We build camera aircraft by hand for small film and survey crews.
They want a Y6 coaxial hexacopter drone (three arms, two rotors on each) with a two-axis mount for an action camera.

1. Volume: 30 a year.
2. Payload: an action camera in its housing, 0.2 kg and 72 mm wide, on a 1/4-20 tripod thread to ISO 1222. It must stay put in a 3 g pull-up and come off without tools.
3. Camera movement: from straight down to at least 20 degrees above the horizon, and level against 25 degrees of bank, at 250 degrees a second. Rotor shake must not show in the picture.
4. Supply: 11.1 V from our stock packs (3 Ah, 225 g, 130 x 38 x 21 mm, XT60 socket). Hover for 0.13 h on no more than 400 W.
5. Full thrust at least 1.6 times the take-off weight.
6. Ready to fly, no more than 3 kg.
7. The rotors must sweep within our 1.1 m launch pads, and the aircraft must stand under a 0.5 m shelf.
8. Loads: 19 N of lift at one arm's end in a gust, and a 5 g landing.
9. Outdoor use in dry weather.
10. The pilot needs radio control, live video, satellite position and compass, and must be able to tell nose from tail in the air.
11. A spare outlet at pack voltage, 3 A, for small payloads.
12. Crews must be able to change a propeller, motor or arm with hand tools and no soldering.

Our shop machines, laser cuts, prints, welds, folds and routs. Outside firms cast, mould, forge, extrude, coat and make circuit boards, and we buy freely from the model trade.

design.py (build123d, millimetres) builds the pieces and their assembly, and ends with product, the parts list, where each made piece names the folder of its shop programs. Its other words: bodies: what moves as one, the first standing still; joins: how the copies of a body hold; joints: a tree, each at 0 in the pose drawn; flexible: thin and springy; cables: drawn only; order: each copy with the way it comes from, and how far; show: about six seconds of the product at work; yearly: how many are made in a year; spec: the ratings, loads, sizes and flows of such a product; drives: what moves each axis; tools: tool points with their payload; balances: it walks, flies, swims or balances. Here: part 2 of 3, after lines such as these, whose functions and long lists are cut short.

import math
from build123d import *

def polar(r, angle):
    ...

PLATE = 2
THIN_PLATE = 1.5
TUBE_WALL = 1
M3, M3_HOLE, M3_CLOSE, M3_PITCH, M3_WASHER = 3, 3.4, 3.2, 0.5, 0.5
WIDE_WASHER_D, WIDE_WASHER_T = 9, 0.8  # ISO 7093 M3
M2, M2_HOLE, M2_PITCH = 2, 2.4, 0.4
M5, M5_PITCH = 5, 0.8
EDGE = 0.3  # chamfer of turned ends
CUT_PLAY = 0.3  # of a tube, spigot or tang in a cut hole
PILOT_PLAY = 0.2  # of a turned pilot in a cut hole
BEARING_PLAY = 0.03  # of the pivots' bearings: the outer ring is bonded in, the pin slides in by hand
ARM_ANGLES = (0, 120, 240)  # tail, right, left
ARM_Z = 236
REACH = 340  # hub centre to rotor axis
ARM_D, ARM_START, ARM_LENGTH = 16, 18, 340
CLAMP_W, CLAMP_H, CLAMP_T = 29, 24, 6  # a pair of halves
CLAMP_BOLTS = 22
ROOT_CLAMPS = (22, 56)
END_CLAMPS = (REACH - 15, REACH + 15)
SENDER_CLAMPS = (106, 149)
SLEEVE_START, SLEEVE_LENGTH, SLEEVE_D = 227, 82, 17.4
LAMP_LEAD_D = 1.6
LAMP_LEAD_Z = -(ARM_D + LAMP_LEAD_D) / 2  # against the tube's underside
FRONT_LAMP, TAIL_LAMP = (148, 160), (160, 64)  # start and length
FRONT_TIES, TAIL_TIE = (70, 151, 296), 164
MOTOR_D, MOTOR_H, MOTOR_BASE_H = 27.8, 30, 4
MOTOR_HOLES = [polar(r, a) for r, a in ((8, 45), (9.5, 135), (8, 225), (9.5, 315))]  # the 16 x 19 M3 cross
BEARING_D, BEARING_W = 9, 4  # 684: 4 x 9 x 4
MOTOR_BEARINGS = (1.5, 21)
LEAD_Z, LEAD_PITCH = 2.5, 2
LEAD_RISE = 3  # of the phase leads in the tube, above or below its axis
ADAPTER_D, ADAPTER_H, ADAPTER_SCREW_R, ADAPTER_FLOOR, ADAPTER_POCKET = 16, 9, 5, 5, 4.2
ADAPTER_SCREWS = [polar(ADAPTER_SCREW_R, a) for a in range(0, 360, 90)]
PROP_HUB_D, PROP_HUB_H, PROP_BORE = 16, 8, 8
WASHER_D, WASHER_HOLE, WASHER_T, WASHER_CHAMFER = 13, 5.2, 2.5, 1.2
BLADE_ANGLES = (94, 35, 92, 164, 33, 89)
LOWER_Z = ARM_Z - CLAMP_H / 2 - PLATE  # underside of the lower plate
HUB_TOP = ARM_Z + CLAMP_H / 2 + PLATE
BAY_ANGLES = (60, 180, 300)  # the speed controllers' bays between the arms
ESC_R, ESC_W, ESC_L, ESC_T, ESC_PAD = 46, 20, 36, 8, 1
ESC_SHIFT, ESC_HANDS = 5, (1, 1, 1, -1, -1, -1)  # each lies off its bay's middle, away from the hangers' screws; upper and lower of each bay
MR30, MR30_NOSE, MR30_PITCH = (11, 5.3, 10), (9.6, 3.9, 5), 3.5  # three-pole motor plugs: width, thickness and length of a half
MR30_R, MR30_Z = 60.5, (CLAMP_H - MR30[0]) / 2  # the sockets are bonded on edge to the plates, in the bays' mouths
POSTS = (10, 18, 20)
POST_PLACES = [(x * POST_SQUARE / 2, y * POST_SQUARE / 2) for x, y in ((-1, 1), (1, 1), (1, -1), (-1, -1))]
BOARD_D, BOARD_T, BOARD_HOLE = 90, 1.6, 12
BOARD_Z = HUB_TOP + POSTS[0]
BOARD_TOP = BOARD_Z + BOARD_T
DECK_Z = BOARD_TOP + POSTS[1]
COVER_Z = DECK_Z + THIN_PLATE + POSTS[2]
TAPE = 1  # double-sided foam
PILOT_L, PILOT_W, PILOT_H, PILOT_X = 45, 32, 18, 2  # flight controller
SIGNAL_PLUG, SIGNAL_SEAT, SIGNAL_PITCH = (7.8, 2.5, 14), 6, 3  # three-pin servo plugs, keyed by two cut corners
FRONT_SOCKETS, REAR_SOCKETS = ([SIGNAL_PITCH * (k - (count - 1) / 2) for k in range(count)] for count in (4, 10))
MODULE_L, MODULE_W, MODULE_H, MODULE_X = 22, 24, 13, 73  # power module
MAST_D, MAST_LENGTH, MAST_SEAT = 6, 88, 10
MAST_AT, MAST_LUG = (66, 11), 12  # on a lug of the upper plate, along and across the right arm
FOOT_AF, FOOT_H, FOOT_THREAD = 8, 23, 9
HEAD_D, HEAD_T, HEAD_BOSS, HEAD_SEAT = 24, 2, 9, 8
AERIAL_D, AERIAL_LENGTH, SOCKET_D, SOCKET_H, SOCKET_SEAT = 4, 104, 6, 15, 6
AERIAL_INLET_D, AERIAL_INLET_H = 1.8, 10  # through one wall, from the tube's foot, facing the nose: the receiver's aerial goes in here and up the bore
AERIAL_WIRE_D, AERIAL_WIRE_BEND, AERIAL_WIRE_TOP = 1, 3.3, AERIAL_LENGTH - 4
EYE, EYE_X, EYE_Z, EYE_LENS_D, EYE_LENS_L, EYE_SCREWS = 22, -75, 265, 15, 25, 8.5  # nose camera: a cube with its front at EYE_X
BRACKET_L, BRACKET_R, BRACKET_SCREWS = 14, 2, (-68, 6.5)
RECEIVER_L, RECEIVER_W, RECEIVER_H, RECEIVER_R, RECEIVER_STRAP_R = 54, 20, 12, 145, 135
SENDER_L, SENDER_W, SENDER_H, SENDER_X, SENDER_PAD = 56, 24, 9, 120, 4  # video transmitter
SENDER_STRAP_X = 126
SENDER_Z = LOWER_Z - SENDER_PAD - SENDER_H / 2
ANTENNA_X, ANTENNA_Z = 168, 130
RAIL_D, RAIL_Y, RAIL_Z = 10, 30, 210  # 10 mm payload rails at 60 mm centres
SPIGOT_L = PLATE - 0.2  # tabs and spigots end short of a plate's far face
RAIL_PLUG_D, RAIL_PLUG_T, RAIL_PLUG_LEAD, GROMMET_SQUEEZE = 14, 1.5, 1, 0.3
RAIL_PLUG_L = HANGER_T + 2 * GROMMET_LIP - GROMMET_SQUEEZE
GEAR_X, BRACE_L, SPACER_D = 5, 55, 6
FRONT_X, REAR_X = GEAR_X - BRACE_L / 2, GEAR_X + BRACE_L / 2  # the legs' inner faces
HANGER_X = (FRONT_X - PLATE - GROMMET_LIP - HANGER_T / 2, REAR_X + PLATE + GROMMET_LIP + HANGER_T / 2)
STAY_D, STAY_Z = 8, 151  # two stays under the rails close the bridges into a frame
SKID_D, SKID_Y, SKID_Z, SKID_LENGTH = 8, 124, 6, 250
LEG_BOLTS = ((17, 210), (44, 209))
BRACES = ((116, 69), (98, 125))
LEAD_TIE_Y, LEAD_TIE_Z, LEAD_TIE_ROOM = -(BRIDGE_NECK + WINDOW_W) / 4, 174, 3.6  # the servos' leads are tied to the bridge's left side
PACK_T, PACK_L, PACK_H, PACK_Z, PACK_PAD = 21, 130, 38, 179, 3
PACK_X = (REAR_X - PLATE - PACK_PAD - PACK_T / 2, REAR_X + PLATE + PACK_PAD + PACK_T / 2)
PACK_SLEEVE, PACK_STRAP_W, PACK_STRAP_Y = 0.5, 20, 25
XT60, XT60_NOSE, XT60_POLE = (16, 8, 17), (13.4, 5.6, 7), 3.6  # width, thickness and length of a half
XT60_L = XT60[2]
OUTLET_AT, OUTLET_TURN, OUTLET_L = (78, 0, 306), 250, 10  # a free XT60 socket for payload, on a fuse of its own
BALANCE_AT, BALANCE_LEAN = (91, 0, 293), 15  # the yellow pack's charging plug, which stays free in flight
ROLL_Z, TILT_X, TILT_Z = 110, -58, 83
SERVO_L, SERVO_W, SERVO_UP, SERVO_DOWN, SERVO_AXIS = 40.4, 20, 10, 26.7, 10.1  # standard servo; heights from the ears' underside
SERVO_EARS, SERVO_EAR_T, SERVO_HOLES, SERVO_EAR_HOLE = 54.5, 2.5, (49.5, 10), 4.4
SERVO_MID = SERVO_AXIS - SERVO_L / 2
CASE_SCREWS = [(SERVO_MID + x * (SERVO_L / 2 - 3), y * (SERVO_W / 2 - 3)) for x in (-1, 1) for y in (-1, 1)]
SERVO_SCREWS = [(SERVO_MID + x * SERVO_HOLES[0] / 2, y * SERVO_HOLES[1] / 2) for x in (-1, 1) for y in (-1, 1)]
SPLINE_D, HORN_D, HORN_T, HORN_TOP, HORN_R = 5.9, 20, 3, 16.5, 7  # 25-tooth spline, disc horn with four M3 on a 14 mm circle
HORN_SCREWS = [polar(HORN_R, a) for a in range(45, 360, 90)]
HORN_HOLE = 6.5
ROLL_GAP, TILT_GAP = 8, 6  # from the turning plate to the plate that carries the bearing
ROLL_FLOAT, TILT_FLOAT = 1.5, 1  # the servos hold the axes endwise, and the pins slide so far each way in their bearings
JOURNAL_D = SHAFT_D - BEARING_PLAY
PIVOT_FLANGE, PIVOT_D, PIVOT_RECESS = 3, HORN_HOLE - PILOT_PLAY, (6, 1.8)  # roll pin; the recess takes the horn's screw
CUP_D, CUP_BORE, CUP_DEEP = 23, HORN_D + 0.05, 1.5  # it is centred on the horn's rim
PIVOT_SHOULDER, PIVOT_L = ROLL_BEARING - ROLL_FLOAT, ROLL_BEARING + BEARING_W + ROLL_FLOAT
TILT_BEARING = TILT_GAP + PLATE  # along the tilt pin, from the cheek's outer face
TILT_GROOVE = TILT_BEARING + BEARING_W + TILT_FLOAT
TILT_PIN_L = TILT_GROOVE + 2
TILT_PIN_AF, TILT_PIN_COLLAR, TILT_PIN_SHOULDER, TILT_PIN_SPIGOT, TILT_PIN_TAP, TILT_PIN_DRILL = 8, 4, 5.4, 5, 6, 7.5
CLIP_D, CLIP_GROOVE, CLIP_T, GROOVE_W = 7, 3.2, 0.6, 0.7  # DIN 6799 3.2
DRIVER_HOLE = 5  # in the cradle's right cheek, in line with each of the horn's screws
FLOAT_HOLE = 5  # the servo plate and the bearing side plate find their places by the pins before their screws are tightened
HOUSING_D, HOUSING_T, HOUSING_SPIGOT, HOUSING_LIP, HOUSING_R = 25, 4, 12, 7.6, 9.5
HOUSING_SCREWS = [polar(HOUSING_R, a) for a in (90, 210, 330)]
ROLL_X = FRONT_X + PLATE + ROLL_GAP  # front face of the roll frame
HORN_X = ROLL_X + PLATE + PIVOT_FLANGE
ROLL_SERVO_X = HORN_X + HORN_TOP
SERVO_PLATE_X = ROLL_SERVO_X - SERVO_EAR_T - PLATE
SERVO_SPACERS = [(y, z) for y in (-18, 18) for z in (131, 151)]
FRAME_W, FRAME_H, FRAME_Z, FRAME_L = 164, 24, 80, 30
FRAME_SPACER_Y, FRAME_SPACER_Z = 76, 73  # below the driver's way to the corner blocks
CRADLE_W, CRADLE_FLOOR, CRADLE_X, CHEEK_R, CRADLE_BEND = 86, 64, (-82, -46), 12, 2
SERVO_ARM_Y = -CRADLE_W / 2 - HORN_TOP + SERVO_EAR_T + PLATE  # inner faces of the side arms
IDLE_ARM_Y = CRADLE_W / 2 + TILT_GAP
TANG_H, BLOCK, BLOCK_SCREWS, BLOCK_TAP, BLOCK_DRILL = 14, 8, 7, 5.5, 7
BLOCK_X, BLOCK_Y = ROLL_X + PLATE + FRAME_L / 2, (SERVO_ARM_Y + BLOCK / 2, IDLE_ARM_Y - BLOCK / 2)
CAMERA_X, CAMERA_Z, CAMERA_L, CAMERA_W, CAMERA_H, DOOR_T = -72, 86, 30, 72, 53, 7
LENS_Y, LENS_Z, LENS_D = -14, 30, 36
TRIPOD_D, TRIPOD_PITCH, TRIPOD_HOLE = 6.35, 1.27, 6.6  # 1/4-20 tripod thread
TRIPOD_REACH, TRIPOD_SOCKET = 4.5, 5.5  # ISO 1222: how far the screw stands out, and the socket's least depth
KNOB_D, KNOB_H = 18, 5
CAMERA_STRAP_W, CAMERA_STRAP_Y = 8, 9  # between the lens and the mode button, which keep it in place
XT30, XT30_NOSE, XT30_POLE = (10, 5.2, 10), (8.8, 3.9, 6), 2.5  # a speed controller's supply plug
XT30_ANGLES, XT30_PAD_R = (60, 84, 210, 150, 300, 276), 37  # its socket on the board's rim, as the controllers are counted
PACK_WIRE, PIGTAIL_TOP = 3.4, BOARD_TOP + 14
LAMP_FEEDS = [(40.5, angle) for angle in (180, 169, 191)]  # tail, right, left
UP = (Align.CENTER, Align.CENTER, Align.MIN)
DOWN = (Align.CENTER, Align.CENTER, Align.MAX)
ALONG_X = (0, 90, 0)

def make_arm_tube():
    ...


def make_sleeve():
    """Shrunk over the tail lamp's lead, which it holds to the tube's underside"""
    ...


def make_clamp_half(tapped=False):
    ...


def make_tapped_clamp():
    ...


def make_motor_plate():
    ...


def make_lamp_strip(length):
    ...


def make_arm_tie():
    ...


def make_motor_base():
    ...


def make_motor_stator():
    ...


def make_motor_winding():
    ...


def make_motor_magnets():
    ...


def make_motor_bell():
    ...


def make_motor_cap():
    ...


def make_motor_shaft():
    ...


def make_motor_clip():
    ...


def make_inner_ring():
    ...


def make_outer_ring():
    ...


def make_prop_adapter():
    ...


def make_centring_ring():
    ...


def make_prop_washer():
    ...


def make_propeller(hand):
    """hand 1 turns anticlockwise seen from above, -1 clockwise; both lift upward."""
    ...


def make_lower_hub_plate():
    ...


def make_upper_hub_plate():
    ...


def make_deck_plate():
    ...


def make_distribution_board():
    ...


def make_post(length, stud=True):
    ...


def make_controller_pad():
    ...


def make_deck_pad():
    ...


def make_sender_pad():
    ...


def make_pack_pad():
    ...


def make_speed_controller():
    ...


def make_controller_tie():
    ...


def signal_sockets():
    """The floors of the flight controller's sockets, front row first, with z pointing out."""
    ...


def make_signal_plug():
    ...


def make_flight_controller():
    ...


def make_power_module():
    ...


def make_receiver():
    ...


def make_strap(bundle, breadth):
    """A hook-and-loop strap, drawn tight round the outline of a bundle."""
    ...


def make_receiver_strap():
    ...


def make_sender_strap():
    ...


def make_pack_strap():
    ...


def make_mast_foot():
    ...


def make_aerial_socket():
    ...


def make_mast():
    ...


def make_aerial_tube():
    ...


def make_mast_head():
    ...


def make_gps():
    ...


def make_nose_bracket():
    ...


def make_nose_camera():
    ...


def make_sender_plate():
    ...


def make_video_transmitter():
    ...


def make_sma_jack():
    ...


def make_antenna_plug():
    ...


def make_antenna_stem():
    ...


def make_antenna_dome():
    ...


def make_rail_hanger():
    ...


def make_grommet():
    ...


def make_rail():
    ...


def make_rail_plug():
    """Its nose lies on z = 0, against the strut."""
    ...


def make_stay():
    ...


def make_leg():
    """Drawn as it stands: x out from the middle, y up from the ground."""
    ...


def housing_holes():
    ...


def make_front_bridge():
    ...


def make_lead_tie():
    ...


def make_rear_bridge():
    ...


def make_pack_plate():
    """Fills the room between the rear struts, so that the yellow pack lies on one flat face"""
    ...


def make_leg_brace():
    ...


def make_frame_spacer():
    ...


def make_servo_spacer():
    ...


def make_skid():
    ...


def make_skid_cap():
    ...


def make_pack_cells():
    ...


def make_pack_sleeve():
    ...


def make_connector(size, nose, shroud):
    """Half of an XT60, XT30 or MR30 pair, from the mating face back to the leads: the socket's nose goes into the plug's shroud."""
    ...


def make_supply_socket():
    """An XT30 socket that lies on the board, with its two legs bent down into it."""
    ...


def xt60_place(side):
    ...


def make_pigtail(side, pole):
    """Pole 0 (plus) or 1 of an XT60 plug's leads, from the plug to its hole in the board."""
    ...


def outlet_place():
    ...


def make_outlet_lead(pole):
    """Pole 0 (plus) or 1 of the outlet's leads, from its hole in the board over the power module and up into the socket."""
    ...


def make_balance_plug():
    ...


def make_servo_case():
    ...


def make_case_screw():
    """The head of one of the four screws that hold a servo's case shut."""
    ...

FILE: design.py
def make_servo_output():
    with BuildPart() as output:
        with Locations((0, 0, SERVO_UP - 3)):
            Cylinder(SPLINE_D / 2, HORN_TOP - SERVO_UP + 2, align=UP)
        with Locations((0, 0, HORN_TOP)):
            Cylinder(M3 / 2, 1, align=DOWN)
            Cylinder(2.7, 1.5, align=UP)  # the horn's screw
    return output.part


def make_servo_horn():
    with BuildPart() as horn:
        with Locations((0, 0, HORN_TOP)):
            Cylinder(HORN_D / 2, HORN_T, align=DOWN)
            Cylinder(4.5, HORN_T + 1.4, align=DOWN)
            with Locations((0, 0), *HORN_SCREWS):
                Hole(M3 / 2, HORN_T)
        with Locations((0, 0, HORN_TOP - 1)):
            Cylinder(SPLINE_D / 2, HORN_T + 1, align=DOWN, mode=Mode.SUBTRACT)
    return horn.part


def servo_holes():
    """Window and screw holes for a standard servo, about its output."""
    with BuildSketch() as holes:
        with Locations((SERVO_MID, 0)):
            RectangleRounded(SERVO_L + 0.6, SERVO_W + 0.6, 1.5)
        with Locations(*SERVO_SCREWS):
            Circle(M3_HOLE / 2)
    return holes.sketch


def horn_holes():
    with BuildSketch() as holes:
        Circle(HORN_HOLE / 2)
        with Locations(*HORN_SCREWS):
            Circle(M3_HOLE / 2)
    return holes.sketch


def make_servo_plate():
    with BuildPart() as plate:
        with BuildSketch() as outline:
            right = [(24, 157), (24, 124), (14, 100), (10, 90)]
            Polygon(*[(-y, z) for y, z in right], *right[::-1], align=None)
            fillet(outline.vertices(), 4)
            with Locations(Location((0, ROLL_Z), -90)):
                add(servo_holes(), mode=Mode.SUBTRACT)
            with Locations(*SERVO_SPACERS):
                Circle(FLOAT_HOLE / 2, mode=Mode.SUBTRACT)
        extrude(amount=PLATE)
    return plate.part


def frame_screws():
    return [(-FRAME_SPACER_Y, FRAME_SPACER_Z), *[(y, FRAME_Z) for y in BLOCK_Y], (FRAME_SPACER_Y, FRAME_SPACER_Z)]


def make_front_roll_plate():
    with BuildPart() as plate:
        with BuildSketch() as outline:
            top = FRAME_Z + FRAME_H / 2
            right = [(8, ROLL_Z + 12), (28, top), (FRAME_W / 2, top), (FRAME_W / 2, top - FRAME_H)]
            Polygon(*[(-y, z) for y, z in right], *right[::-1], align=None)
            fillet(outline.vertices(), 5)
            with Locations((0, ROLL_Z)):
                add(horn_holes(), mode=Mode.SUBTRACT)
            with Locations((SERVO_ARM_Y - PLATE / 2, FRAME_Z), (IDLE_ARM_Y + PLATE / 2, FRAME_Z)):
                SlotCenterToCenter(TANG_H, PLATE + CUT_PLAY, rotation=90, mode=Mode.SUBTRACT)
            with Locations(*frame_screws()):
                Circle(M3_HOLE / 2, mode=Mode.SUBTRACT)
        extrude(amount=PLATE)
    return plate.part


def make_rear_roll_plate():
    with BuildPart() as plate:
        with BuildSketch():
            with Locations((0, FRAME_Z)):
                RectangleRounded(FRAME_W, FRAME_H, 5)
            with Locations(*frame_screws()):
                Circle(M3_HOLE / 2, mode=Mode.SUBTRACT)
        extrude(amount=PLATE)
    return plate.part


def side_arm_sketch(head):
    """A side arm from its tang, which passes through the front roll plate; head gives its front end, from the top round to the bottom."""
    shoulder, tail = ROLL_X - 3, ROLL_X + PLATE + FRAME_L - 1
    upper = [(tail, FRAME_Z + TANG_H / 2), (shoulder, FRAME_Z + TANG_H / 2), (shoulder, FRAME_Z + 15)]
    with BuildSketch() as arm:
        Polygon(*upper, *head, *[(x, 2 * FRAME_Z - z) for x, z in upper[::-1]], align=None)
        fillet(arm.vertices(), 2.5)
        with Locations((BLOCK_X, FRAME_Z)), GridLocations(BLOCK_SCREWS, 0, 2, 1):
            Circle(M3_HOLE / 2, mode=Mode.SUBTRACT)
    return arm.sketch


def make_servo_arm():
    top, bottom = (TILT_Z + SERVO_MID + side * (SERVO_EARS / 2 + 2) for side in (1, -1))
    with BuildPart() as arm:
        with BuildSketch():
            add(side_arm_sketch([(TILT_X + 20, FRAME_Z + 15), (TILT_X + 12, top), (TILT_X - 14, top), (TILT_X - 14, bottom), (TILT_X + 14, bottom), (TILT_X + 20, FRAME_Z - 15)]))
            with Locations(Location((TILT_X, TILT_Z), 90)):
                add(servo_holes(), mode=Mode.SUBTRACT)
        extrude(amount=PLATE)
    return arm.part


def make_idle_arm():
    with BuildPart() as arm:
        with BuildSketch():
            add(side_arm_sketch([(TILT_X - 6, TILT_Z + 15), (TILT_X - 15, TILT_Z + 5), (TILT_X - 15, TILT_Z - 8), (TILT_X - 6, FRAME_Z - 15)]))
            with Locations((TILT_X, TILT_Z)):
                add(housing_holes(), mode=Mode.SUBTRACT)
            with Locations((BLOCK_X, FRAME_Z)), GridLocations(BLOCK_SCREWS, 0, 2, 1):
                SlotOverall(FLOAT_HOLE, M3_HOLE, mode=Mode.SUBTRACT)
        extrude(amount=PLATE)
    return arm.part


def make_arm_block():
    with BuildPart() as block:
        Box(FRAME_L, BLOCK, BLOCK)
        with GridLocations(BLOCK_SCREWS, 0, 2, 1):
            Cylinder(M3 / 2, BLOCK, rotation=(90, 0, 0), mode=Mode.SUBTRACT)
        for side in (-1, 1):
            with Locations(Location((side * FRAME_L / 2, 0, 0), (0, -side * 90, 0))):
                Cylinder(M3 / 2, BLOCK_TAP, align=UP, mode=Mode.SUBTRACT)
                Cylinder((M3 - M3_PITCH) / 2, BLOCK_DRILL, align=UP, mode=Mode.SUBTRACT)
    return block.part


def make_pivot_pin():
    """The roll axis' pin. The horn's face lies on z = 0, in its cup, and the roll plate on the other side of its flange."""
    with BuildPart() as pin:
        with Locations((0, 0, -CUP_DEEP)):
            Cylinder(CUP_D / 2, CUP_DEEP + PIVOT_FLANGE, align=UP)
            Cylinder(CUP_BORE / 2, CUP_DEEP, align=UP, mode=Mode.SUBTRACT)
        chamfer(pin.edges().group_by(Axis.Z)[0], EDGE)
        Cylinder(PIVOT_D / 2, PIVOT_SHOULDER, align=UP)
        chamfer(pin.edges().group_by(Axis.Z)[-1], EDGE)
        Cylinder(JOURNAL_D / 2, PIVOT_L, align=UP)
        chamfer(pin.edges().group_by(Axis.Z)[-1], EDGE)
        Cylinder(PIVOT_RECESS[0] / 2, PIVOT_RECESS[1], align=UP, mode=Mode.SUBTRACT)
        with Locations(*HORN_SCREWS):
            Cylinder(M3_CLOSE / 2, PIVOT_FLANGE, align=UP, mode=Mode.SUBTRACT)
    return pin.part


def make_tilt_pin():
    with BuildPart() as pin:
        with BuildSketch():
            RegularPolygon(TILT_PIN_AF / 2, 6, major_radius=False)
        extrude(amount=TILT_PIN_COLLAR)
        Cylinder(TILT_PIN_SPIGOT / 2, SPIGOT_L, align=DOWN)
        Cylinder(TILT_PIN_SHOULDER / 2, TILT_BEARING - TILT_FLOAT, align=UP)
        Cylinder(JOURNAL_D / 2, TILT_PIN_L, align=UP)
        ends = pin.edges().group_by(Axis.Z)
        chamfer(ends[0] + ends[-1], EDGE)
        with Locations((0, 0, TILT_GROOVE)):
            Cylinder(JOURNAL_D / 2, GROOVE_W, align=UP, mode=Mode.SUBTRACT)
            Cylinder(CLIP_GROOVE / 2, GROOVE_W, align=UP)
        with Locations((0, 0, -SPIGOT_L)):
            Cylinder(M3 / 2, TILT_PIN_TAP, align=UP, mode=Mode.SUBTRACT)
            Cylinder((M3 - M3_PITCH) / 2, TILT_PIN_DRILL, align=UP, mode=Mode.SUBTRACT)
    return pin.part


def make_pin_clip():
    with BuildPart() as clip:
        with BuildSketch():
            Circle(CLIP_D / 2)
            Circle(CLIP_GROOVE / 2, mode=Mode.SUBTRACT)
            Rectangle(CLIP_D, 2.7, align=(Align.MIN, Align.CENTER), mode=Mode.SUBTRACT)
        extrude(amount=CLIP_T)
    return clip.part


def make_bearing_housing():
    """The spigot's end lies on z = 0, flush with the plate's inner face; the bearing goes in from outside, against a lip."""
    with BuildPart() as housing:
        Cylinder(HOUSING_SPIGOT / 2, PLATE, align=UP)
        with Locations((0, 0, PLATE)):
            Cylinder(HOUSING_D / 2, HOUSING_T, align=UP)
        chamfer(housing.edges().group_by(Axis.Z)[0] + housing.edges().group_by(Axis.Z)[-1], EDGE)
        seat = (BEARING_D + BEARING_PLAY) / 2
        with Locations((0, 0, PLATE + HOUSING_T)):
            Cylinder(seat, BEARING_W, align=DOWN, mode=Mode.SUBTRACT)
            Cone(seat, seat + EDGE, EDGE, align=DOWN, mode=Mode.SUBTRACT)
            Hole(HOUSING_LIP / 2)
            with Locations(*HOUSING_SCREWS):
                Hole(M3 / 2)
    return housing.part


def make_cradle():
    """Bent from one strip, about the tilt axis."""
    floor, front, back = CRADLE_FLOOR - TILT_Z, CRADLE_X[0] - TILT_X, CRADLE_X[1] - TILT_X
    with BuildPart() as cradle:
        with BuildSketch(Plane.YZ.offset(front)):
            with Locations((0, floor)):
                RectangleRounded(CRADLE_W, 60, CRADLE_BEND + PLATE, align=(Align.CENTER, Align.MIN))
            with Locations((0, floor + PLATE)):
                RectangleRounded(CRADLE_W - 2 * PLATE, 60, CRADLE_BEND, align=(Align.CENTER, Align.MIN), mode=Mode.SUBTRACT)
        extrude(amount=back - front)
        with BuildSketch(Plane.XZ):
            add(cheek_sketch())
        extrude(amount=CRADLE_W, both=True, mode=Mode.INTERSECT)
        for holes, way in ((horn_holes(), 1), (pin_holes(), -1)):
            with BuildSketch(Plane.XZ):
                add(holes)
            extrude(amount=way * CRADLE_W, mode=Mode.SUBTRACT)
        with Locations((CAMERA_X - TILT_X, 0, floor)):
            Cylinder(TRIPOD_HOLE / 2, PLATE, align=UP, mode=Mode.SUBTRACT)  # for the 1/4-20 camera screw
    return cradle.part


def cheek_sketch():
    floor, front, back = CRADLE_FLOOR - TILT_Z, CRADLE_X[0] - TILT_X, CRADLE_X[1] - TILT_X
    with BuildSketch() as cheek:
        with BuildLine():
            brow = polar(CHEEK_R, 135)
            Polyline(brow, (front, floor + 10), (front, floor), (back, floor), (CHEEK_R, 0))
            ThreePointArc((CHEEK_R, 0), (0, CHEEK_R), brow)
        make_face()
    return cheek.sketch


def pin_holes():
    with BuildSketch() as holes:
        Circle((TILT_PIN_SPIGOT + PILOT_PLAY) / 2)
        with Locations(*HORN_SCREWS):
            Circle(DRIVER_HOLE / 2)
    return holes.sketch


def make_camera_housing():
    with BuildPart() as housing:
        Box(CAMERA_L, CAMERA_W, CAMERA_H, align=UP)
        fillet(housing.edges().filter_by(Axis.X), 6)
        fillet(housing.faces().sort_by(Axis.X)[0].edges(), 3)
        with Locations((-2, -CAMERA_W / 2 + 12, CAMERA_H)):
            Cylinder(5, 2.5, align=UP)  # shutter button
        with Locations((-CAMERA_L / 2, 19, 15)):
            Cylinder(5, 6, rotation=ALONG_X)  # mode button
        with Locations(*[(-6, side * CAMERA_W / 2, z) for side in (-1, 1) for z in (13, 27, 41)]):
            Box(2.5, 1.6, 5, mode=Mode.SUBTRACT)  # grip notches
    return housing.part


def make_camera_door():
    with BuildPart() as door:
        with BuildSketch(Plane.YZ.offset(CAMERA_L / 2)), Locations((0, CAMERA_H / 2)):
            RectangleRounded(CAMERA_W, CAMERA_H, 6)
        extrude(amount=DOOR_T)
        chamfer(door.faces().sort_by(Axis.X)[0].edges(), 0.8)
        fillet(door.faces().sort_by(Axis.X)[-1].edges(), 3)
    return door.part


def make_camera_lens():
    with BuildPart() as lens:
        with BuildSketch(Plane.XZ):
            with BuildLine():
                r = LENS_D / 2
                Polyline((0, 11), (0, 0), (r, 0), (r, 6), (r - 2, 8), (r - 5, 8))
                RadiusArc((r - 5, 8), (0, 11), -30)
            make_face()
        revolve()
    return lens.part


def make_camera_latch():
    with BuildPart() as latch:
        with Locations((6, 4, CAMERA_H)):
            Box(24, 38, 4, align=UP)
        chamfer(latch.edges().group_by(Axis.Z)[-1], 1.5)
    return latch.part


def make_camera_foot():
    height = CAMERA_Z - CRADLE_FLOOR - PLATE
    with BuildPart() as foot:
        Cylinder(10, 8, align=UP)
        with GridLocations(0, 6, 1, 3):
            Box(14, 3, height, align=UP)  # the housing's fingers
        with Locations((0, -6, 13.5)):
            Cylinder(2.5, 30, rotation=(90, 0, 0))
        with Locations((0, -26, 13.5)):
            Cylinder(5, 12, rotation=(90, 0, 0))  # thumb screw
        Cylinder(TRIPOD_D / 2, TRIPOD_SOCKET, align=UP, mode=Mode.SUBTRACT)
    return foot.part


def make_camera_strap():
    """Round the housing, the cradle's floor and the camera screw's knob, so that the camera can't fall if the screw works loose."""
    half, top, floor, edge = CAMERA_L / 2, CAMERA_H + 4, CRADLE_FLOOR - CAMERA_Z, CRADLE_X[1] - CAMERA_X
    with BuildSketch() as bundle:
        Polygon((-half, 0), (-KNOB_D / 2, floor - KNOB_H), (KNOB_D / 2, floor - KNOB_H), (edge, floor), (edge, floor + PLATE),
                (half + DOOR_T, CAMERA_H - 2), (18, top), (-6, top), (-half, CAMERA_H), align=None)  # over the latch
    return make_strap(bundle.sketch, CAMERA_STRAP_W)


# Fasteners

def make_cap_screw(d, length, head_d, key):
    with BuildPart() as screw:
        Cylinder(head_d / 2, d, align=UP)
        chamfer(screw.edges().group_by(Axis.Z)[-1], d / 10)
        Cylinder(d / 2, length, align=DOWN)
        with BuildSketch(Plane.XY.offset(d)):
            RegularPolygon(key / 2, 6, major_radius=False)
        extrude(amount=-0.55 * d, mode=Mode.SUBTRACT)
    return screw.part


def make_button_screw(d, length):
    with BuildPart() as screw:
        with BuildSketch(Plane.XZ):
            with BuildLine():
                rim, crown = (0.95 * d, 0.08 * d), (0.4 * d, 0.55 * d)
                Polyline(crown, (0, crown[1]), (0, -length), (d / 2, -length), (d / 2, 0), (rim[0], 0), rim)
                RadiusArc(rim, crown, -d)
            make_face()
        revolve()
        with BuildSketch(Plane.XY.offset(crown[1])):
            RegularPolygon(d / 3, 6, major_radius=False)
        extrude(amount=-d / 3, mode=Mode.SUBTRACT)
    return screw.part


def make_nut(d, flats, height, collar):
    with BuildPart() as nut:
        with BuildSketch():
            RegularPolygon(flats / 2, 6, major_radius=False)
        extrude(amount=height)
        Cylinder(0.47 * flats, height + collar, align=UP)
        Cylinder(d / 2, height + collar, align=UP, mode=Mode.SUBTRACT)
    return nut.part


def make_washer(d=7, thickness=M3_WASHER):
    with BuildPart() as washer:
        Cylinder(d / 2, thickness, align=UP)
        Cylinder(M3_CLOSE / 2, thickness, align=UP, mode=Mode.SUBTRACT)
    return washer.part


def make_camera_screw():
    with BuildPart() as screw:
        Cylinder(KNOB_D / 2, KNOB_H, align=UP)
        chamfer(screw.edges().filter_by(GeomType.CIRCLE), 0.6)
        with PolarLocations(KNOB_D / 2, 36):
            Box(0.7, 0.7, KNOB_H, rotation=(0, 0, 45), align=UP, mode=Mode.SUBTRACT)  # straight knurl
        Cylinder(TRIPOD_D / 2, PLATE + TRIPOD_REACH, align=DOWN)
    return screw.part


# Places

def facing(point, way):
    return Location(Plane(point, z_dir=way))


def across(x):
    """A plate that stands across the aircraft with its front face at x."""
    return Plane.YZ.offset(x).location


FORE, AFT, LEFT, RIGHT, ABOVE, BELOW = (-1, 0, 0), (1, 0, 0), (0, -1, 0), (0, 1, 0), (0, 0, 1), (0, 0, -1)
SIDES = (-1, 1)
FLIP = Rot(180, 0, 0)
HALVES = (Location(), FLIP)  # upper, lower
ARMS = [Location((0, 0, ARM_Z), (0, 0, angle)) for angle in ARM_ANGLES]
TAIL, RIGHT_ARM, LEFT_ARM = ARMS
BAYS = [Location((0, 0, ARM_Z), (0, 0, angle)) for angle in BAY_ANGLES]
SEAT = CLAMP_H / 2 + PLATE  # from an arm's axis to the outer face of a plate
MOTORS = [arm * Pos(REACH, 0, 0) * half * Pos(0, 0, SEAT) for arm in ARMS for half in HALVES]
ROTORS = [Location(motor.position, (0, 0, angle)) * HALVES[k % 2] for k, (motor, angle) in enumerate(zip(MOTORS, BLADE_ANGLES))]
PROP_SEAT = MOTOR_H + ADAPTER_H
PROPS = [Location((rotor * Pos(0, 0, PROP_SEAT + PROP_HUB_H / 2)).position, (0, 0, angle)) for rotor, angle in zip(ROTORS, BLADE_ANGLES)]
STATIONS = [  # of the clamps, with z toward the bolts' heads
    *[arm * Pos(r, 0, 0) for arm in ARMS for r in END_CLAMPS],
    *[arm * Pos(r, 0, 0) * FLIP for arm in ARMS for r in ROOT_CLAMPS],
    *[TAIL * Pos(r, 0, 0) * FLIP for r in SENDER_CLAMPS]]
BOLT_LINES = [station * Pos(0, side * CLAMP_BOLTS / 2, 0) for station in STATIONS for side in SIDES]
END_BOLTS, ROOT_BOLTS, SENDER_BOLTS = BOLT_LINES[:12], BOLT_LINES[12:24], BOLT_LINES[24:]
MAST = RIGHT_ARM * Pos(*MAST_AT, SEAT)
MAST_TOP = MAST * Pos(0, 0, FOOT_H - MAST_SEAT + MAST_LENGTH)
ESC_SEATS = [BAYS[k // 2] * Pos(ESC_R, hand * ESC_SHIFT, 0) * HALVES[k % 2] * Pos(0, 0, CLAMP_H / 2) * FLIP for k, hand in enumerate(ESC_HANDS)]
MR30_PAIRS = [BAYS[k // 2] * Plane((MR30_R, 0, (1, -1)[k % 2] * MR30_Z), ABOVE, (0, hand, 0)).location for k, hand in enumerate(ESC_HANDS)]
XT30_PAIRS = [Rot(0, 0, angle) * Plane((BOARD_D / 2, 0, BOARD_TOP + XT30[1] / 2), LEFT, AFT).location for angle in XT30_ANGLES]
BALANCE = Location(BALANCE_AT, (0, BALANCE_LEAN, 0))
AERIAL = Pos(*POST_PLACES[0], COVER_Z + THIN_PLATE)
AERIAL_FOOT = AERIAL * Pos(0, 0, SOCKET_H - SOCKET_SEAT)
HANGERS = [Pos(x, side * RAIL_Y, RAIL_Z) for x in HANGER_X for side in SIDES]
LEGS = [Pos(x, 0, 0) * Rot(0, 0, turn) * across(-PLATE / 2) for x in (FRONT_X - PLATE / 2, REAR_X + PLATE / 2) for turn in (180, 0)]
LEG_FACES = ((FRONT_X - PLATE, FORE), (REAR_X + PLATE, AFT))
RAIL_ENDS = [facing((x, side * RAIL_Y, RAIL_Z), way) for x, way in LEG_FACES for side in SIDES]
LEG_SCREWS = [facing((x, side * y, z), way) for x, way in LEG_FACES for side in SIDES for y, z in LEG_BOLTS]
SERVOS = [Location(Plane((ROLL_SERVO_X, 0, ROLL_Z), BELOW, FORE)), Location(Plane((TILT_X, SERVO_ARM_Y - PLATE - SERVO_EAR_T, TILT_Z), ABOVE, RIGHT))]
HOUSINGS = [Location(Plane((FRONT_X + PLATE, 0, ROLL_Z), LEFT, FORE)), Location(Plane((TILT_X, IDLE_ARM_Y, TILT_Z), FORE, RIGHT))]
ROLL_PIN, TILT_PIN = HOUSINGS[0] * Pos(0, 0, FRONT_X + PLATE - HORN_X), HOUSINGS[1] * Pos(0, 0, -TILT_GAP)
CAMERA = Pos(CAMERA_X, 0, CAMERA_Z)
XT60_PAIRS = [xt60_place(side) for side in SIDES]
PILOT = Pos(PILOT_X, 0, DECK_Z + THIN_PLATE + TAPE)
MODULE = Pos(MODULE_X, 0, HUB_TOP + TAPE + MODULE_H / 2)

if __name__ == "__main__":
    arm_tube, clamp_half, tapped_clamp, motor_plate, arm_tie = make_arm_tube(), make_clamp_half(), make_tapped_clamp(), make_motor_plate(), make_arm_tie()
    base, stator, winding, magnets = make_motor_base(), make_motor_stator(), make_motor_winding(), make_motor_magnets()
    bell, cap, shaft, clip = make_motor_bell(), make_motor_cap(), make_motor_shaft(), make_motor_clip()
    inner_ring, outer_ring, adapter, centring_ring = make_inner_ring(), make_outer_ring(), make_prop_adapter(), make_centring_ring()
    upper_prop, lower_prop, front_lamp = make_propeller(1), make_propeller(-1), make_lamp_strip(FRONT_LAMP[1])
    esc, esc_pad, esc_tie, deck_pad = make_speed_controller(), make_controller_pad(), make_controller_tie(), make_deck_pad()
    board_post, deck_post, cover_post = make_post(POSTS[0]), make_post(POSTS[1]), make_post(POSTS[2], stud=False)
    deck_plate, hanger, grommet = make_deck_plate(), make_rail_hanger(), make_grommet()
    rail, rail_plug, stay = make_rail(), make_rail_plug(), make_stay()
    leg, brace, skid, skid_cap = make_leg(), make_leg_brace(), make_skid(), make_skid_cap()
    cells, pack_sleeve, pack_pad, pack_strap = make_pack_cells(), make_pack_sleeve(), make_pack_pad(), make_pack_strap()
    xt60_plug, xt60_socket, signal_plug = make_connector(XT60, XT60_NOSE, True), make_connector(XT60, XT60_NOSE, False), make_signal_plug()
    motor_plug, motor_socket = make_connector(MR30, MR30_NOSE, True), make_connector(MR30, MR30_NOSE, False)
    supply_plug, supply_socket = make_connector(XT30, XT30_NOSE, True), make_supply_socket()
    servo_case, servo_output, servo_horn, case_screw = make_servo_case(), make_servo_output(), make_servo_horn(), make_case_screw()
    servo_spacer, frame_spacer, block, housing = make_servo_spacer(), make_frame_spacer(), make_arm_block(), make_bearing_housing()
    m3x6, m3x8, m3x10, m3x20 = (make_button_screw(M3, length) for length in (6, 8, 10, 20))
    m3x30, m3x35 = (make_cap_screw(M3, length, 5.5, 2.5) for length in (30, 35))
    m2x6, m2x8 = (make_cap_screw(M2, length, 3.8, 1.5) for length in (6, 8))
    lock_nut, washer, wide_washer = make_nut(M3, 5.5, 2.4, 1.6), make_washer(), make_washer(WIDE_WASHER_D, WIDE_WASHER_T)
    prop_nut, prop_washer = make_nut(M5, 8, 4.7, 1.5), make_prop_washer()

    assembly = Compound(children=[
        Pos(0, 0, LOWER_Z) * make_lower_hub_plate(),  # Lower hub plate-1
        Pos(0, 0, HUB_TOP - PLATE) * make_upper_hub_plate(),  # Upper hub plate-1
        *[arm * Pos(ARM_START, 0, 0) * arm_tube for arm in ARMS],  # Arm tube
        TAIL * Pos(SLEEVE_START, 0, 0) * make_sleeve(),  # Tail sleeve-1
        *[station * clamp_half for station in STATIONS],  # Tube clamp
        *[station * FLIP * tapped_clamp for station in STATIONS],  # Tapped clamp
        *[line * Pos(0, 0, SEAT) * m3x35 for line in END_BOLTS],  # End bolt
        *[line * FLIP * Pos(0, 0, SEAT) * lock_nut for line in END_BOLTS],  # End nut
        *[line * Pos(0, 0, SEAT) * m3x35 for line in ROOT_BOLTS],  # Root bolt
        *[line * Pos(0, 0, SEAT) * m3x30 for line in SENDER_BOLTS],  # Transmitter bolt, thread lock
        *[line * FLIP * Pos(0, 0, SEAT) * lock_nut for line in ROOT_BOLTS],  # Root nut
        *[line * FLIP * Pos(0, 0, CLAMP_H / 2) * lock_nut for line in SENDER_BOLTS],  # Root nut
        *[motor * Pos(0, 0, -PLATE) * motor_plate for motor in MOTORS[:2]],  # Tail motor plate
        *[motor * Pos(0, 0, -PLATE) * motor_plate for motor in MOTORS[2:]],  # Front motor plate
        *[arm * Pos(FRONT_LAMP[0], 0, 0) * front_lamp for arm in ARMS[1:]],  # Front LED strip
        TAIL * Pos(TAIL_LAMP[0], 0, 0) * make_lamp_strip(TAIL_LAMP[1]),  # Tail LED strip-1
        TAIL * Pos(TAIL_TIE, 0, 0) * arm_tie,  # Arm cable tie
        *[arm * Pos(r, 0, 0) * arm_tie for arm in ARMS[1:] for r in FRONT_TIES],  # Arm cable tie

        *[motor * base for motor in MOTORS],  # Motor base
        *[motor * stator for motor in MOTORS],  # Motor stator
        *[motor * winding for motor in MOTORS],  # Motor winding
        *[motor * Pos(0, 0, z) * outer_ring for motor in MOTORS for z in MOTOR_BEARINGS],  # Motor bearing outer ring
        *[rotor * Pos(0, 0, z) * inner_ring for rotor in ROTORS for z in MOTOR_BEARINGS],  # Motor bearing inner ring
        *[rotor * bell for rotor in ROTORS],  # Motor bell
        *[rotor * magnets for rotor in ROTORS],  # Motor magnets
        *[rotor * cap for rotor in ROTORS],  # Motor cap
        *[rotor * shaft for rotor in ROTORS],  # Motor shaft
        *[rotor * clip for rotor in ROTORS],  # Motor clip
        *[motor * Pos(x, y, -PLATE) * FLIP * m3x6 for motor in MOTORS for x, y in MOTOR_HOLES],  # Motor screw, thread lock
        *[pair * motor_plug for pair in MR30_PAIRS],  # Motor plug
        *[pair * FLIP * motor_socket for pair in MR30_PAIRS],  # Motor socket
        *[rotor * Pos(0, 0, MOTOR_H) * adapter for rotor in ROTORS],  # Propeller adapter
        *[rotor * Pos(x, y, MOTOR_H + ADAPTER_FLOOR) * m2x8 for rotor in ROTORS for x, y in ADAPTER_SCREWS],  # Adapter screw, thread lock
        *[rotor * Pos(0, 0, PROP_SEAT) * centring_ring for rotor in ROTORS],  # Centring ring
        *[place * upper_prop for place in PROPS[::2]],  # Propeller CCW
        *[place * lower_prop for place in PROPS[1::2]],  # Propeller CW
        *[rotor * Pos(0, 0, PROP_SEAT + PROP_HUB_H) * prop_washer for rotor in ROTORS],  # Prop washer
        *[rotor * Pos(0, 0, PROP_SEAT + PROP_HUB_H + WASHER_T) * prop_nut for rotor in ROTORS],  # Prop nut

        *[seat * esc_pad for seat in ESC_SEATS],  # Controller thermal pad
        *[seat * Pos(0, 0, ESC_PAD + ESC_T / 2) * esc for seat in ESC_SEATS],  # Speed controller
        *[seat * Pos(0, 0, -PLATE) * esc_tie for seat in ESC_SEATS],  # Controller cable tie
        *[Pos(x, y, HUB_TOP - PLATE) * FLIP * m3x8 for x, y in POST_PLACES],  # Post screw
        *[Pos(x, y, HUB_TOP) * board_post for x, y in POST_PLACES],  # Board post
        Pos(0, 0, BOARD_Z) * make_distribution_board(),  # Distribution board-1
        *[pair * FLIP * supply_socket for pair in XT30_PAIRS],  # Supply socket
        *[pair * supply_plug for pair in XT30_PAIRS],  # Supply plug
        *[Pos(x, y, BOARD_TOP) * deck_post for x, y in POST_PLACES],  # Deck post
        *[Pos(0, 0, z) * deck_plate for z in (DECK_Z, COVER_Z)],  # Deck plate
        Pos(*POST_PLACES[0], DECK_Z + THIN_PLATE) * make_post(POSTS[2]),  # Aerial post-1
        *[Pos(x, y, DECK_Z + THIN_PLATE) * cover_post for x, y in POST_PLACES[1:]],  # Cover post

        *[Pos(x, y, COVER_Z + THIN_PLATE) * m3x8 for x, y in POST_PLACES[1:]],  # Cover screw
        *[Pos(PILOT_X + side * 12, 0, DECK_Z + THIN_PLATE) * deck_pad for side in SIDES],  # Foam pad
        Pos(MODULE_X, 0, HUB_TOP) * deck_pad,  # Foam pad-3
        MAST_TOP * Pos(0, 0, HEAD_T) * deck_pad,  # Foam pad-4
        PILOT * make_flight_controller(),  # Flight controller-1
        *[PILOT * socket.location * signal_plug for socket in signal_sockets()],  # Signal plug
        MODULE * make_power_module(),  # Power module-1
        make_outlet_lead(0),  # Outlet plus lead-1
        make_outlet_lead(1),  # Outlet minus lead-1
        outlet_place() * Pos(0, 0, OUTLET_L) * FLIP * make_connector((*XT60[:2], OUTLET_L), XT60_NOSE, False),  # Outlet socket-1
        BALANCE * make_balance_plug(),  # Balance plug-1
        MAST * Pos(0, 0, -PLATE) * FLIP * m3x8,  # Mast screw, thread lock-1
        MAST * make_mast_foot(),  # Mast foot-1
        MAST_TOP * Rot(ALONG_X) * make_mast(),  # Mast-1
        MAST_TOP * make_mast_head(),  # Mast head-1
        MAST_TOP * Pos(0, 0, HEAD_T + TAPE) * make_gps(),  # GPS receiver-1
        AERIAL * make_aerial_socket(),  # Aerial socket-1
        AERIAL_FOOT * Pos(0, 0, AERIAL_LENGTH) * Rot(ALONG_X) * make_aerial_tube(),  # Aerial tube-1
        Pos(EYE_X, 0, HUB_TOP) * make_nose_bracket(),  # Nose bracket-1
        *[Pos(BRACKET_SCREWS[0], side * BRACKET_SCREWS[1], HUB_TOP + THIN_PLATE) * m3x8 for side in SIDES],  # Bracket screw
        *[Pos(BRACKET_SCREWS[0], side * BRACKET_SCREWS[1], HUB_TOP - PLATE) * FLIP * lock_nut for side in SIDES],  # Bracket nut
        Pos(EYE_X, 0, EYE_Z) * make_nose_camera(),  # Nose camera-1
        *[facing((EYE_X - THIN_PLATE, side * EYE_SCREWS, EYE_Z + EYE_SCREWS), FORE) * m2x6 for side in SIDES],  # Nose camera screw
        LEFT_ARM * Pos(RECEIVER_R, 0, (ARM_D + RECEIVER_H) / 2) * make_receiver(),  # Radio receiver-1
        LEFT_ARM * Pos(RECEIVER_STRAP_R, 0, 0) * make_receiver_strap(),  # Receiver strap-1
        Pos(sum(SENDER_CLAMPS) / 2, 0, LOWER_Z) * make_sender_plate(),  # Transmitter plate-1
        Pos(sum(SENDER_CLAMPS) / 2, 0, LOWER_Z - SENDER_PAD) * make_sender_pad(),  # Transmitter foam pad-1
        Pos(SENDER_X, 0, SENDER_Z) * make_video_transmitter(),  # Video transmitter-1
        Location((SENDER_X + SENDER_L / 2, 0, SENDER_Z), ALONG_X) * make_sma_jack(),  # Transmitter jack-1
        Pos(SENDER_STRAP_X, 0, LOWER_Z) * make_sender_strap(),  # Transmitter strap-1
        Pos(ANTENNA_X, 0, SENDER_Z) * make_antenna_plug(),  # Antenna plug-1
        Pos(ANTENNA_X, 0, SENDER_Z - 18) * make_antenna_stem(),  # Antenna stem-1
        Pos(ANTENNA_X, 0, ANTENNA_Z) * make_antenna_dome(),  # Antenna dome-1

        *[place * hanger for place in HANGERS],  # Rail hanger
        *[place * grommet for place in HANGERS],  # Rail grommet
        *[place * Pos(0, 0, LOWER_Z + PLATE - RAIL_Z) * m3x6 for place in HANGERS],  # Hanger screw, thread lock
        *[facing((FRONT_X + PLATE, side * RAIL_Y, RAIL_Z), AFT) * rail for side in SIDES],  # Payload rail
        *[end * rail_plug for end in RAIL_ENDS],  # Rail plug
        *[end * Pos(0, 0, RAIL_PLUG_L + RAIL_PLUG_T) * m3x20 for end in RAIL_ENDS],  # Rail screw, thread lock
        *[facing((FRONT_X + PLATE, side * RAIL_Y, STAY_Z), AFT) * stay for side in SIDES],  # Bridge stay
        *[facing((x, side * RAIL_Y, STAY_Z), way) * m3x8 for x, way in ((FRONT_X, FORE), (REAR_X, AFT)) for side in SIDES],  # Stay screw, thread lock
        across(FRONT_X) * make_front_bridge(),  # Front bridge-1
        Pos(FRONT_X + (PLATE + LEAD_TIE_ROOM) / 2, LEAD_TIE_Y, LEAD_TIE_Z) * make_lead_tie(),  # Lead cable tie-1
        across(REAR_X - PLATE) * make_rear_bridge(),  # Rear bridge-1
        *[place * leg for place in LEGS],  # Landing strut
        *[place * m3x10 for place in LEG_SCREWS],  # Strut bolt
        *[place * Pos(0, 0, -2 * PLATE) * FLIP * lock_nut for place in LEG_SCREWS],  # Strut nut
        *[facing((FRONT_X, side * y, z), AFT) * brace for side in SIDES for y, z in BRACES],  # Strut brace
        *[facing((x, side * y, z), way) * m3x8 for x, way in LEG_FACES for side in SIDES for y, z in BRACES],  # Brace screw, thread lock
        *[Pos(GEAR_X - SKID_LENGTH / 2, side * SKID_Y, SKID_Z) * skid for side in SIDES],  # Skid
        *[facing((GEAR_X + end * SKID_LENGTH / 2, side * SKID_Y, SKID_Z), (end, 0, 0)) * skid_cap for end in SIDES for side in SIDES],  # Skid cap
        across(REAR_X) * make_pack_plate(),  # Pack plate-1
        *[across(x) * Pos(0, PACK_Z) * pack_pad for x in (REAR_X - PLATE - PACK_PAD, REAR_X + PLATE)],  # Pack tape
        *[Pos(x, 0, PACK_Z) * cells for x in PACK_X],  # Battery cells
        Pos(PACK_X[0], 0, PACK_Z) * pack_sleeve,  # Grey battery sleeve-1
        Pos(PACK_X[1], 0, PACK_Z) * pack_sleeve,  # Yellow battery sleeve-1
        *[Location((sum(PACK_X) / 2, side * PACK_STRAP_Y, PACK_Z), (0, 0, 90)) * pack_strap for side in SIDES],  # Battery strap
        *[pair * xt60_plug for pair in XT60_PAIRS],  # XT60 plug
        *[pair * FLIP * xt60_socket for pair in XT60_PAIRS],  # XT60 socket
        make_pigtail(-1, 0),  # Left plus lead-1
        make_pigtail(-1, 1),  # Left minus lead-1
        make_pigtail(1, 0),  # Right plus lead-1
        make_pigtail(1, 1),  # Right minus lead-1

        *[facing((FRONT_X + PLATE, y, z), AFT) * servo_spacer for y, z in SERVO_SPACERS],  # Servo spacer
        *[facing((x, y, z), way) * m3x8 for x, way in ((FRONT_X, FORE), (SERVO_PLATE_X + PLATE + WIDE_WASHER_T, AFT)) for y, z in SERVO_SPACERS],  # Spacer screw, thread lock
        *[facing((SERVO_PLATE_X + PLATE, y, z), AFT) * wide_washer for y, z in SERVO_SPACERS],  # Spacer washer
        across(SERVO_PLATE_X) * make_servo_plate(),  # Servo plate-1
        *[place * servo_case for place in SERVOS],  # Servo case
        *[place * Pos(x, y, -SERVO_DOWN) * case_screw for place in SERVOS for x, y in CASE_SCREWS],  # Servo case screw
        *[place * servo_output for place in SERVOS],  # Servo output
        *[place * servo_horn for place in SERVOS],  # Servo horn
        *[place * Pos(x, y, -M3_WASHER) * washer for place in SERVOS for x, y in SERVO_SCREWS],  # Servo washer
        *[place * Pos(x, y, -M3_WASHER) * FLIP * m3x10 for place in SERVOS for x, y in SERVO_SCREWS],  # Servo bolt
        *[place * Pos(x, y, SERVO_EAR_T + PLATE) * lock_nut for place in SERVOS for x, y in SERVO_SCREWS],  # Servo nut
        *[place * housing for place in HOUSINGS],  # Bearing housing
        *[place * Pos(0, 0, PLATE) * outer_ring for place in HOUSINGS],  # Pivot bearing outer ring
        *[place * Pos(0, 0, PLATE) * inner_ring for place in HOUSINGS],  # Pivot bearing inner ring
        *[place * Pos(x, y, 0) * FLIP * m3x6 for place in HOUSINGS for x, y in HOUSING_SCREWS],  # Housing screw, thread lock
        ROLL_PIN * make_pivot_pin(),  # Pivot pin-1
        *[ROLL_PIN * Pos(x, y, PIVOT_FLANGE + PLATE) * m3x8 for x, y in HORN_SCREWS],  # Pivot screw, thread lock
        TILT_PIN * make_tilt_pin(),  # Tilt pin-1
        TILT_PIN * Pos(0, 0, -PLATE - M3_WASHER) * washer,  # Tilt pin washer-1
        TILT_PIN * Pos(0, 0, -PLATE - M3_WASHER) * FLIP * m3x6,  # Tilt pin screw, thread lock-1
        TILT_PIN * Pos(0, 0, TILT_GROOVE + GROOVE_W - CLIP_T) * make_pin_clip(),  # Tilt pin clip-1
        *[SERVOS[1] * Pos(x, y, HORN_TOP + PLATE) * m3x6 for x, y in HORN_SCREWS],  # Horn screw, thread lock
        across(ROLL_X) * make_front_roll_plate(),  # Front roll plate-1
        across(ROLL_X + PLATE + FRAME_L) * make_rear_roll_plate(),  # Rear roll plate-1
        *[facing((ROLL_X + PLATE, side * FRAME_SPACER_Y, FRAME_SPACER_Z), AFT) * frame_spacer for side in SIDES],  # Frame spacer
        *[Pos(BLOCK_X, y, FRAME_Z) * block for y in BLOCK_Y],  # Corner block
        *[facing((x, y, z), way) * m3x6 for x, way in ((ROLL_X, FORE), (ROLL_X + 2 * PLATE + FRAME_L, AFT)) for y, z in frame_screws()],  # Frame screw, thread lock
        Plane.XZ.offset(-SERVO_ARM_Y).location * make_servo_arm(),  # Servo side plate-1
        Plane.XZ.offset(-IDLE_ARM_Y - PLATE).location * make_idle_arm(),  # Bearing side plate-1
        *[facing((BLOCK_X + end * BLOCK_SCREWS / 2, y, FRAME_Z), way) * m3x8 for y, way in ((SERVO_ARM_Y - PLATE, LEFT), (IDLE_ARM_Y + PLATE, RIGHT)) for end in SIDES],  # Block screw, thread lock
        Pos(TILT_X, 0, TILT_Z) * make_cradle(),  # Camera cradle-1
        Pos(CAMERA_X, 0, CRADLE_FLOOR) * FLIP * make_camera_screw(),  # Camera screw-1
        Pos(CAMERA_X, 0, CRADLE_FLOOR + PLATE) * make_camera_foot(),  # Camera mount-1
        CAMERA * make_camera_housing(),  # Camera housing-1
        CAMERA * make_camera_door(),  # Camera door-1
        CAMERA * facing((-CAMERA_L / 2, LENS_Y, LENS_Z), FORE) * make_camera_lens(),  # Camera lens-1
        CAMERA * make_camera_latch(),  # Camera latch-1
        CAMERA * Location((0, CAMERA_STRAP_Y, 0), (0, 0, -90)) * make_camera_strap(),  # Camera strap-1
    ])


# Wiring

def lead(d, finish, *corners, place=Location(), bend=20):
    """A cable along straights between corners (x, y, z, and the body if it isn't the frame), rounded as widely as they allow."""
    points = [(place * Pos(*corner[:3])).position for corner in corners]
    bodies = [corner[3] if len(corner) > 3 else "frame" for corner in corners]
    runs = [b - a for a, b in zip(points, points[1:])]
    ways = [run.normalized() for run in runs]
    turns = [0, *[math.tan(math.radians(a.get_angle(b)) / 2) for a, b in zip(ways, ways[1:])], 0]
    room = [0.98 * run.length / max(a + b, 0.01) for run, a, b in zip(runs, turns, turns[1:])]
    through = [(bodies[0], points[0], ways[0])]
    for k in range(1, len(points) - 1):
        reach = turns[k] * min(bend, room[k - 1], room[k])
        through += [(bodies[k], points[k] - ways[k - 1] * reach, ways[k - 1]), (bodies[k], points[k] + ways[k] * reach, ways[k])]
    through.append((bodies[-1], points[-1], ways[-1]))
    spaced = [stop for stop, after in zip(through, through[1:]) if (after[1] - stop[1]).length > 1 or stop is through[0]] + through[-1:]
    return {"d": d, "finish": finish, "through": [[body, [round(v, 2) for v in point], [round(v, 3) for v in way]] for body, point, way in spaced]}


RED, BLACK, ORANGE, GREY, WHITE, TAN = (f"{colour} plastic" for colour in ("#c8281e", "black", "#e8702a", "#8f9a9c", "#e8d8d2", "#b09478"))
ESC_Z = CLAMP_H / 2 - ESC_PAD - ESC_T / 2  # above or below the arms' plane
ESC_IN = ESC_R - ESC_W / 2
PILOT_Z = PILOT.position.Z + PILOT_H / 2
PLUG_FRONT, PLUG_REAR = (PILOT_X + end * (PILOT_L / 2 - SIGNAL_SEAT + SIGNAL_PLUG[2]) for end in SIDES)  # where the leads enter the signal plugs


def in_bay(along, side, z):
    """A point of the bay that follows an arm, in that arm's coordinates."""
    return tuple((Rot(0, 0, BAY_ANGLES[0]) * Pos(along, side, z)).position)


def phase_leads(k):
    """From motor k into the tube's open end, down the tube, between the speed controllers and to its plug; and from the socket to controller k."""
    leads, up, hand, loop = [], (1, -1)[k % 2], ESC_HANDS[k], ARM_START + ARM_LENGTH + 9
    for n in (-1, 0, 1):
        y, side, motor_z, pole_z = n * LEAD_PITCH, -5.5 - n * LEAD_PITCH, up * (SEAT + LEAD_Z), up * (MR30_Z + n * MR30_PITCH)
        along = (y - side * math.cos(math.radians(BAY_ANGLES[0]))) / math.sin(math.radians(BAY_ANGLES[0]))
        spread, end = hand * n * LEAD_PITCH, hand * (ESC_SHIFT - ESC_L / 2)
        leads += [lead(2, BLACK, (REACH + 13, y, motor_z), (loop, y, motor_z), (loop, y, up * LEAD_RISE), in_bay(along, side, up * LEAD_RISE), in_bay(27 + spread, side, up),
                       in_bay(43 + spread, hand * 28, up), in_bay(MR30_R, hand * 27, pole_z), in_bay(MR30_R, hand * MR30[2], pole_z), place=ARMS[k // 2], bend=6),
                  lead(2, BLACK, (43 + 3 * n, end, up * ESC_Z), (43 + 3 * n, end - 8 * hand, up * ESC_Z), (MR30_R, end - 8 * hand, pole_z), (MR30_R, -hand * MR30[2], pole_z),
                       place=BAYS[k // 2], bend=6)]
    return leads


def supply_leads(k):
    """From speed controller k round the hub's rim to its XT30 plug, with the plus pole on the plug's square side."""
    leads, z, hand, end = [], (1, -1)[k % 2] * ESC_Z, ESC_HANDS[k], ESC_SHIFT + ESC_L / 2
    for colour, pole in ((RED, 1), (BLACK, -1)):
        step = 1.6 * pole * hand
        in_hub = [BAYS[k // 2] * Pos(along, hand * side, z) for along, side in ((43 + step, end), (43 + step, end + 10 - step), (61, end + 10 - step))]
        to_plug = [XT30_PAIRS[k] * Pos(pole * XT30_POLE, 0, XT30[2] + out) for out in (14, 0)]
        leads.append(lead(2.3, colour, *[tuple(place.position) for place in in_hub + to_plug], bend=8))
    return leads


def into_plug(end, k, run=9):
    """The last corners of a lead that ends in signal plug k of the front (-1) or rear (1) row."""
    x, y = (PLUG_REAR, REAR_SOCKETS[k]) if end > 0 else (PLUG_FRONT, FRONT_SOCKETS[k])
    return (x + end * run, y, PILOT_Z), (x, y, PILOT_Z)


def signal_lead(k):
    """From a speed controller up the middle of the stack, and in a loop to the flight controller."""
    bay, up = BAYS[k // 2], (1, -1)[k % 2]
    start, middle = (bay * Pos(ESC_IN, 0, up * ESC_Z)).position, (bay * Pos(3, 1.7 * up, up * ESC_Z)).position
    y, loop, low = 2 * k - 5, 56 + 2 * k, DECK_Z - 1.4
    return lead(1.5, ORANGE, tuple(start), tuple(middle), (middle.X, middle.Y, low), (26, y, low), (46, y, low + 1), (loop + 4, 2.6 * y, low + 1),
                (loop, 2.6 * y, PILOT_Z + 8), *into_plug(1, k + 3), bend=9)


def servo_lead(*corners):
    """Three cores side by side, from a signal plug to a servo: ground, 5 V and pulse."""
    cores = []
    for k, colour in zip((-1, 0, 1), (BLACK, RED, WHITE)):
        shifts = [(0, 0, 2 * k)] * 2 + [(k, 0.5 * k, 0.5 * k)] * (len(corners) - 4) + [(1.2 * k, 0, 0)] * 2
        cores.append(lead(1.1, colour, *[(*(Vector(corner[:3]) + shift), *corner[3:]) for corner, shift in zip(corners, shifts)], bend=12))
    return cores


def lamp_lead(j, side, end):
    """From its plug on the board down the middle of the stack, through the tube, and back round the outer clamp.
    It crosses between the tube and the lower motor plate, which keeps it off the rotor, and goes round the inner clamp to the strip's outer end."""
    low, loop, top, (r, angle) = LAMP_LEAD_Z, ARM_START + ARM_LENGTH + 15, BOARD_TOP + 13 - ARM_Z, LAMP_FEEDS[j]
    plug, flank, inboard = polar(r, angle - ARM_ANGLES[j]), side * (CLAMP_W / 2 + 2.5), END_CLAMPS[0] - CLAMP_T
    return lead(LAMP_LEAD_D, GREY, (*plug, BOARD_TOP - ARM_Z), (*plug, top), (4.4, 0, top), (4.4, 0, 0), (loop, 0, 0), (loop, flank, 0), (REACH, flank, low), (REACH, -flank, low),
                (inboard, -flank, low), (inboard, 0, low), (end, 0, low), place=ARMS[j], bend=5)


def pack_leads(side):
    """From an XT60 socket to the end of its pack, with the plus pole on the socket's square side."""
    leads, x = [], PACK_X[side > 0]
    for colour, pole in ((RED, XT60_POLE), (BLACK, -XT60_POLE)):
        socket, below = ((xt60_place(side) * Pos(pole, 0, -XT60_L - drop)).position for drop in (0, 22))
        z = PACK_Z - pole - 2
        leads.append(lead(PACK_WIRE, colour, tuple(socket), tuple(below), (x, side * (PACK_L / 2 + 24), z), (x, side * (PACK_L / 2 - PACK_SLEEVE), z)))
    return leads


def tied(offset):
    """The corners of a servo's lead above and below its tie on the front bridge."""
    return [(FRONT_X + PLATE + LEAD_TIE_ROOM / 2, LEAD_TIE_Y + offset, LEAD_TIE_Z + rise) for rise in (16, -10)]


def up_aerial_tube():
    """The last corners of the aerial: in at the tube's inlet, and up the far side of its bore, against which it springs."""
    far, low = (AERIAL_D - AERIAL_WIRE_D) / 2 - TUBE_WALL, AERIAL_INLET_H - AERIAL_WIRE_D / 2
    return [tuple((AERIAL_FOOT * Pos(x, 0, z)).position) for x, z in ((-12, low), (far - AERIAL_WIRE_BEND, low), (far, low), (far, AERIAL_WIRE_TOP))]
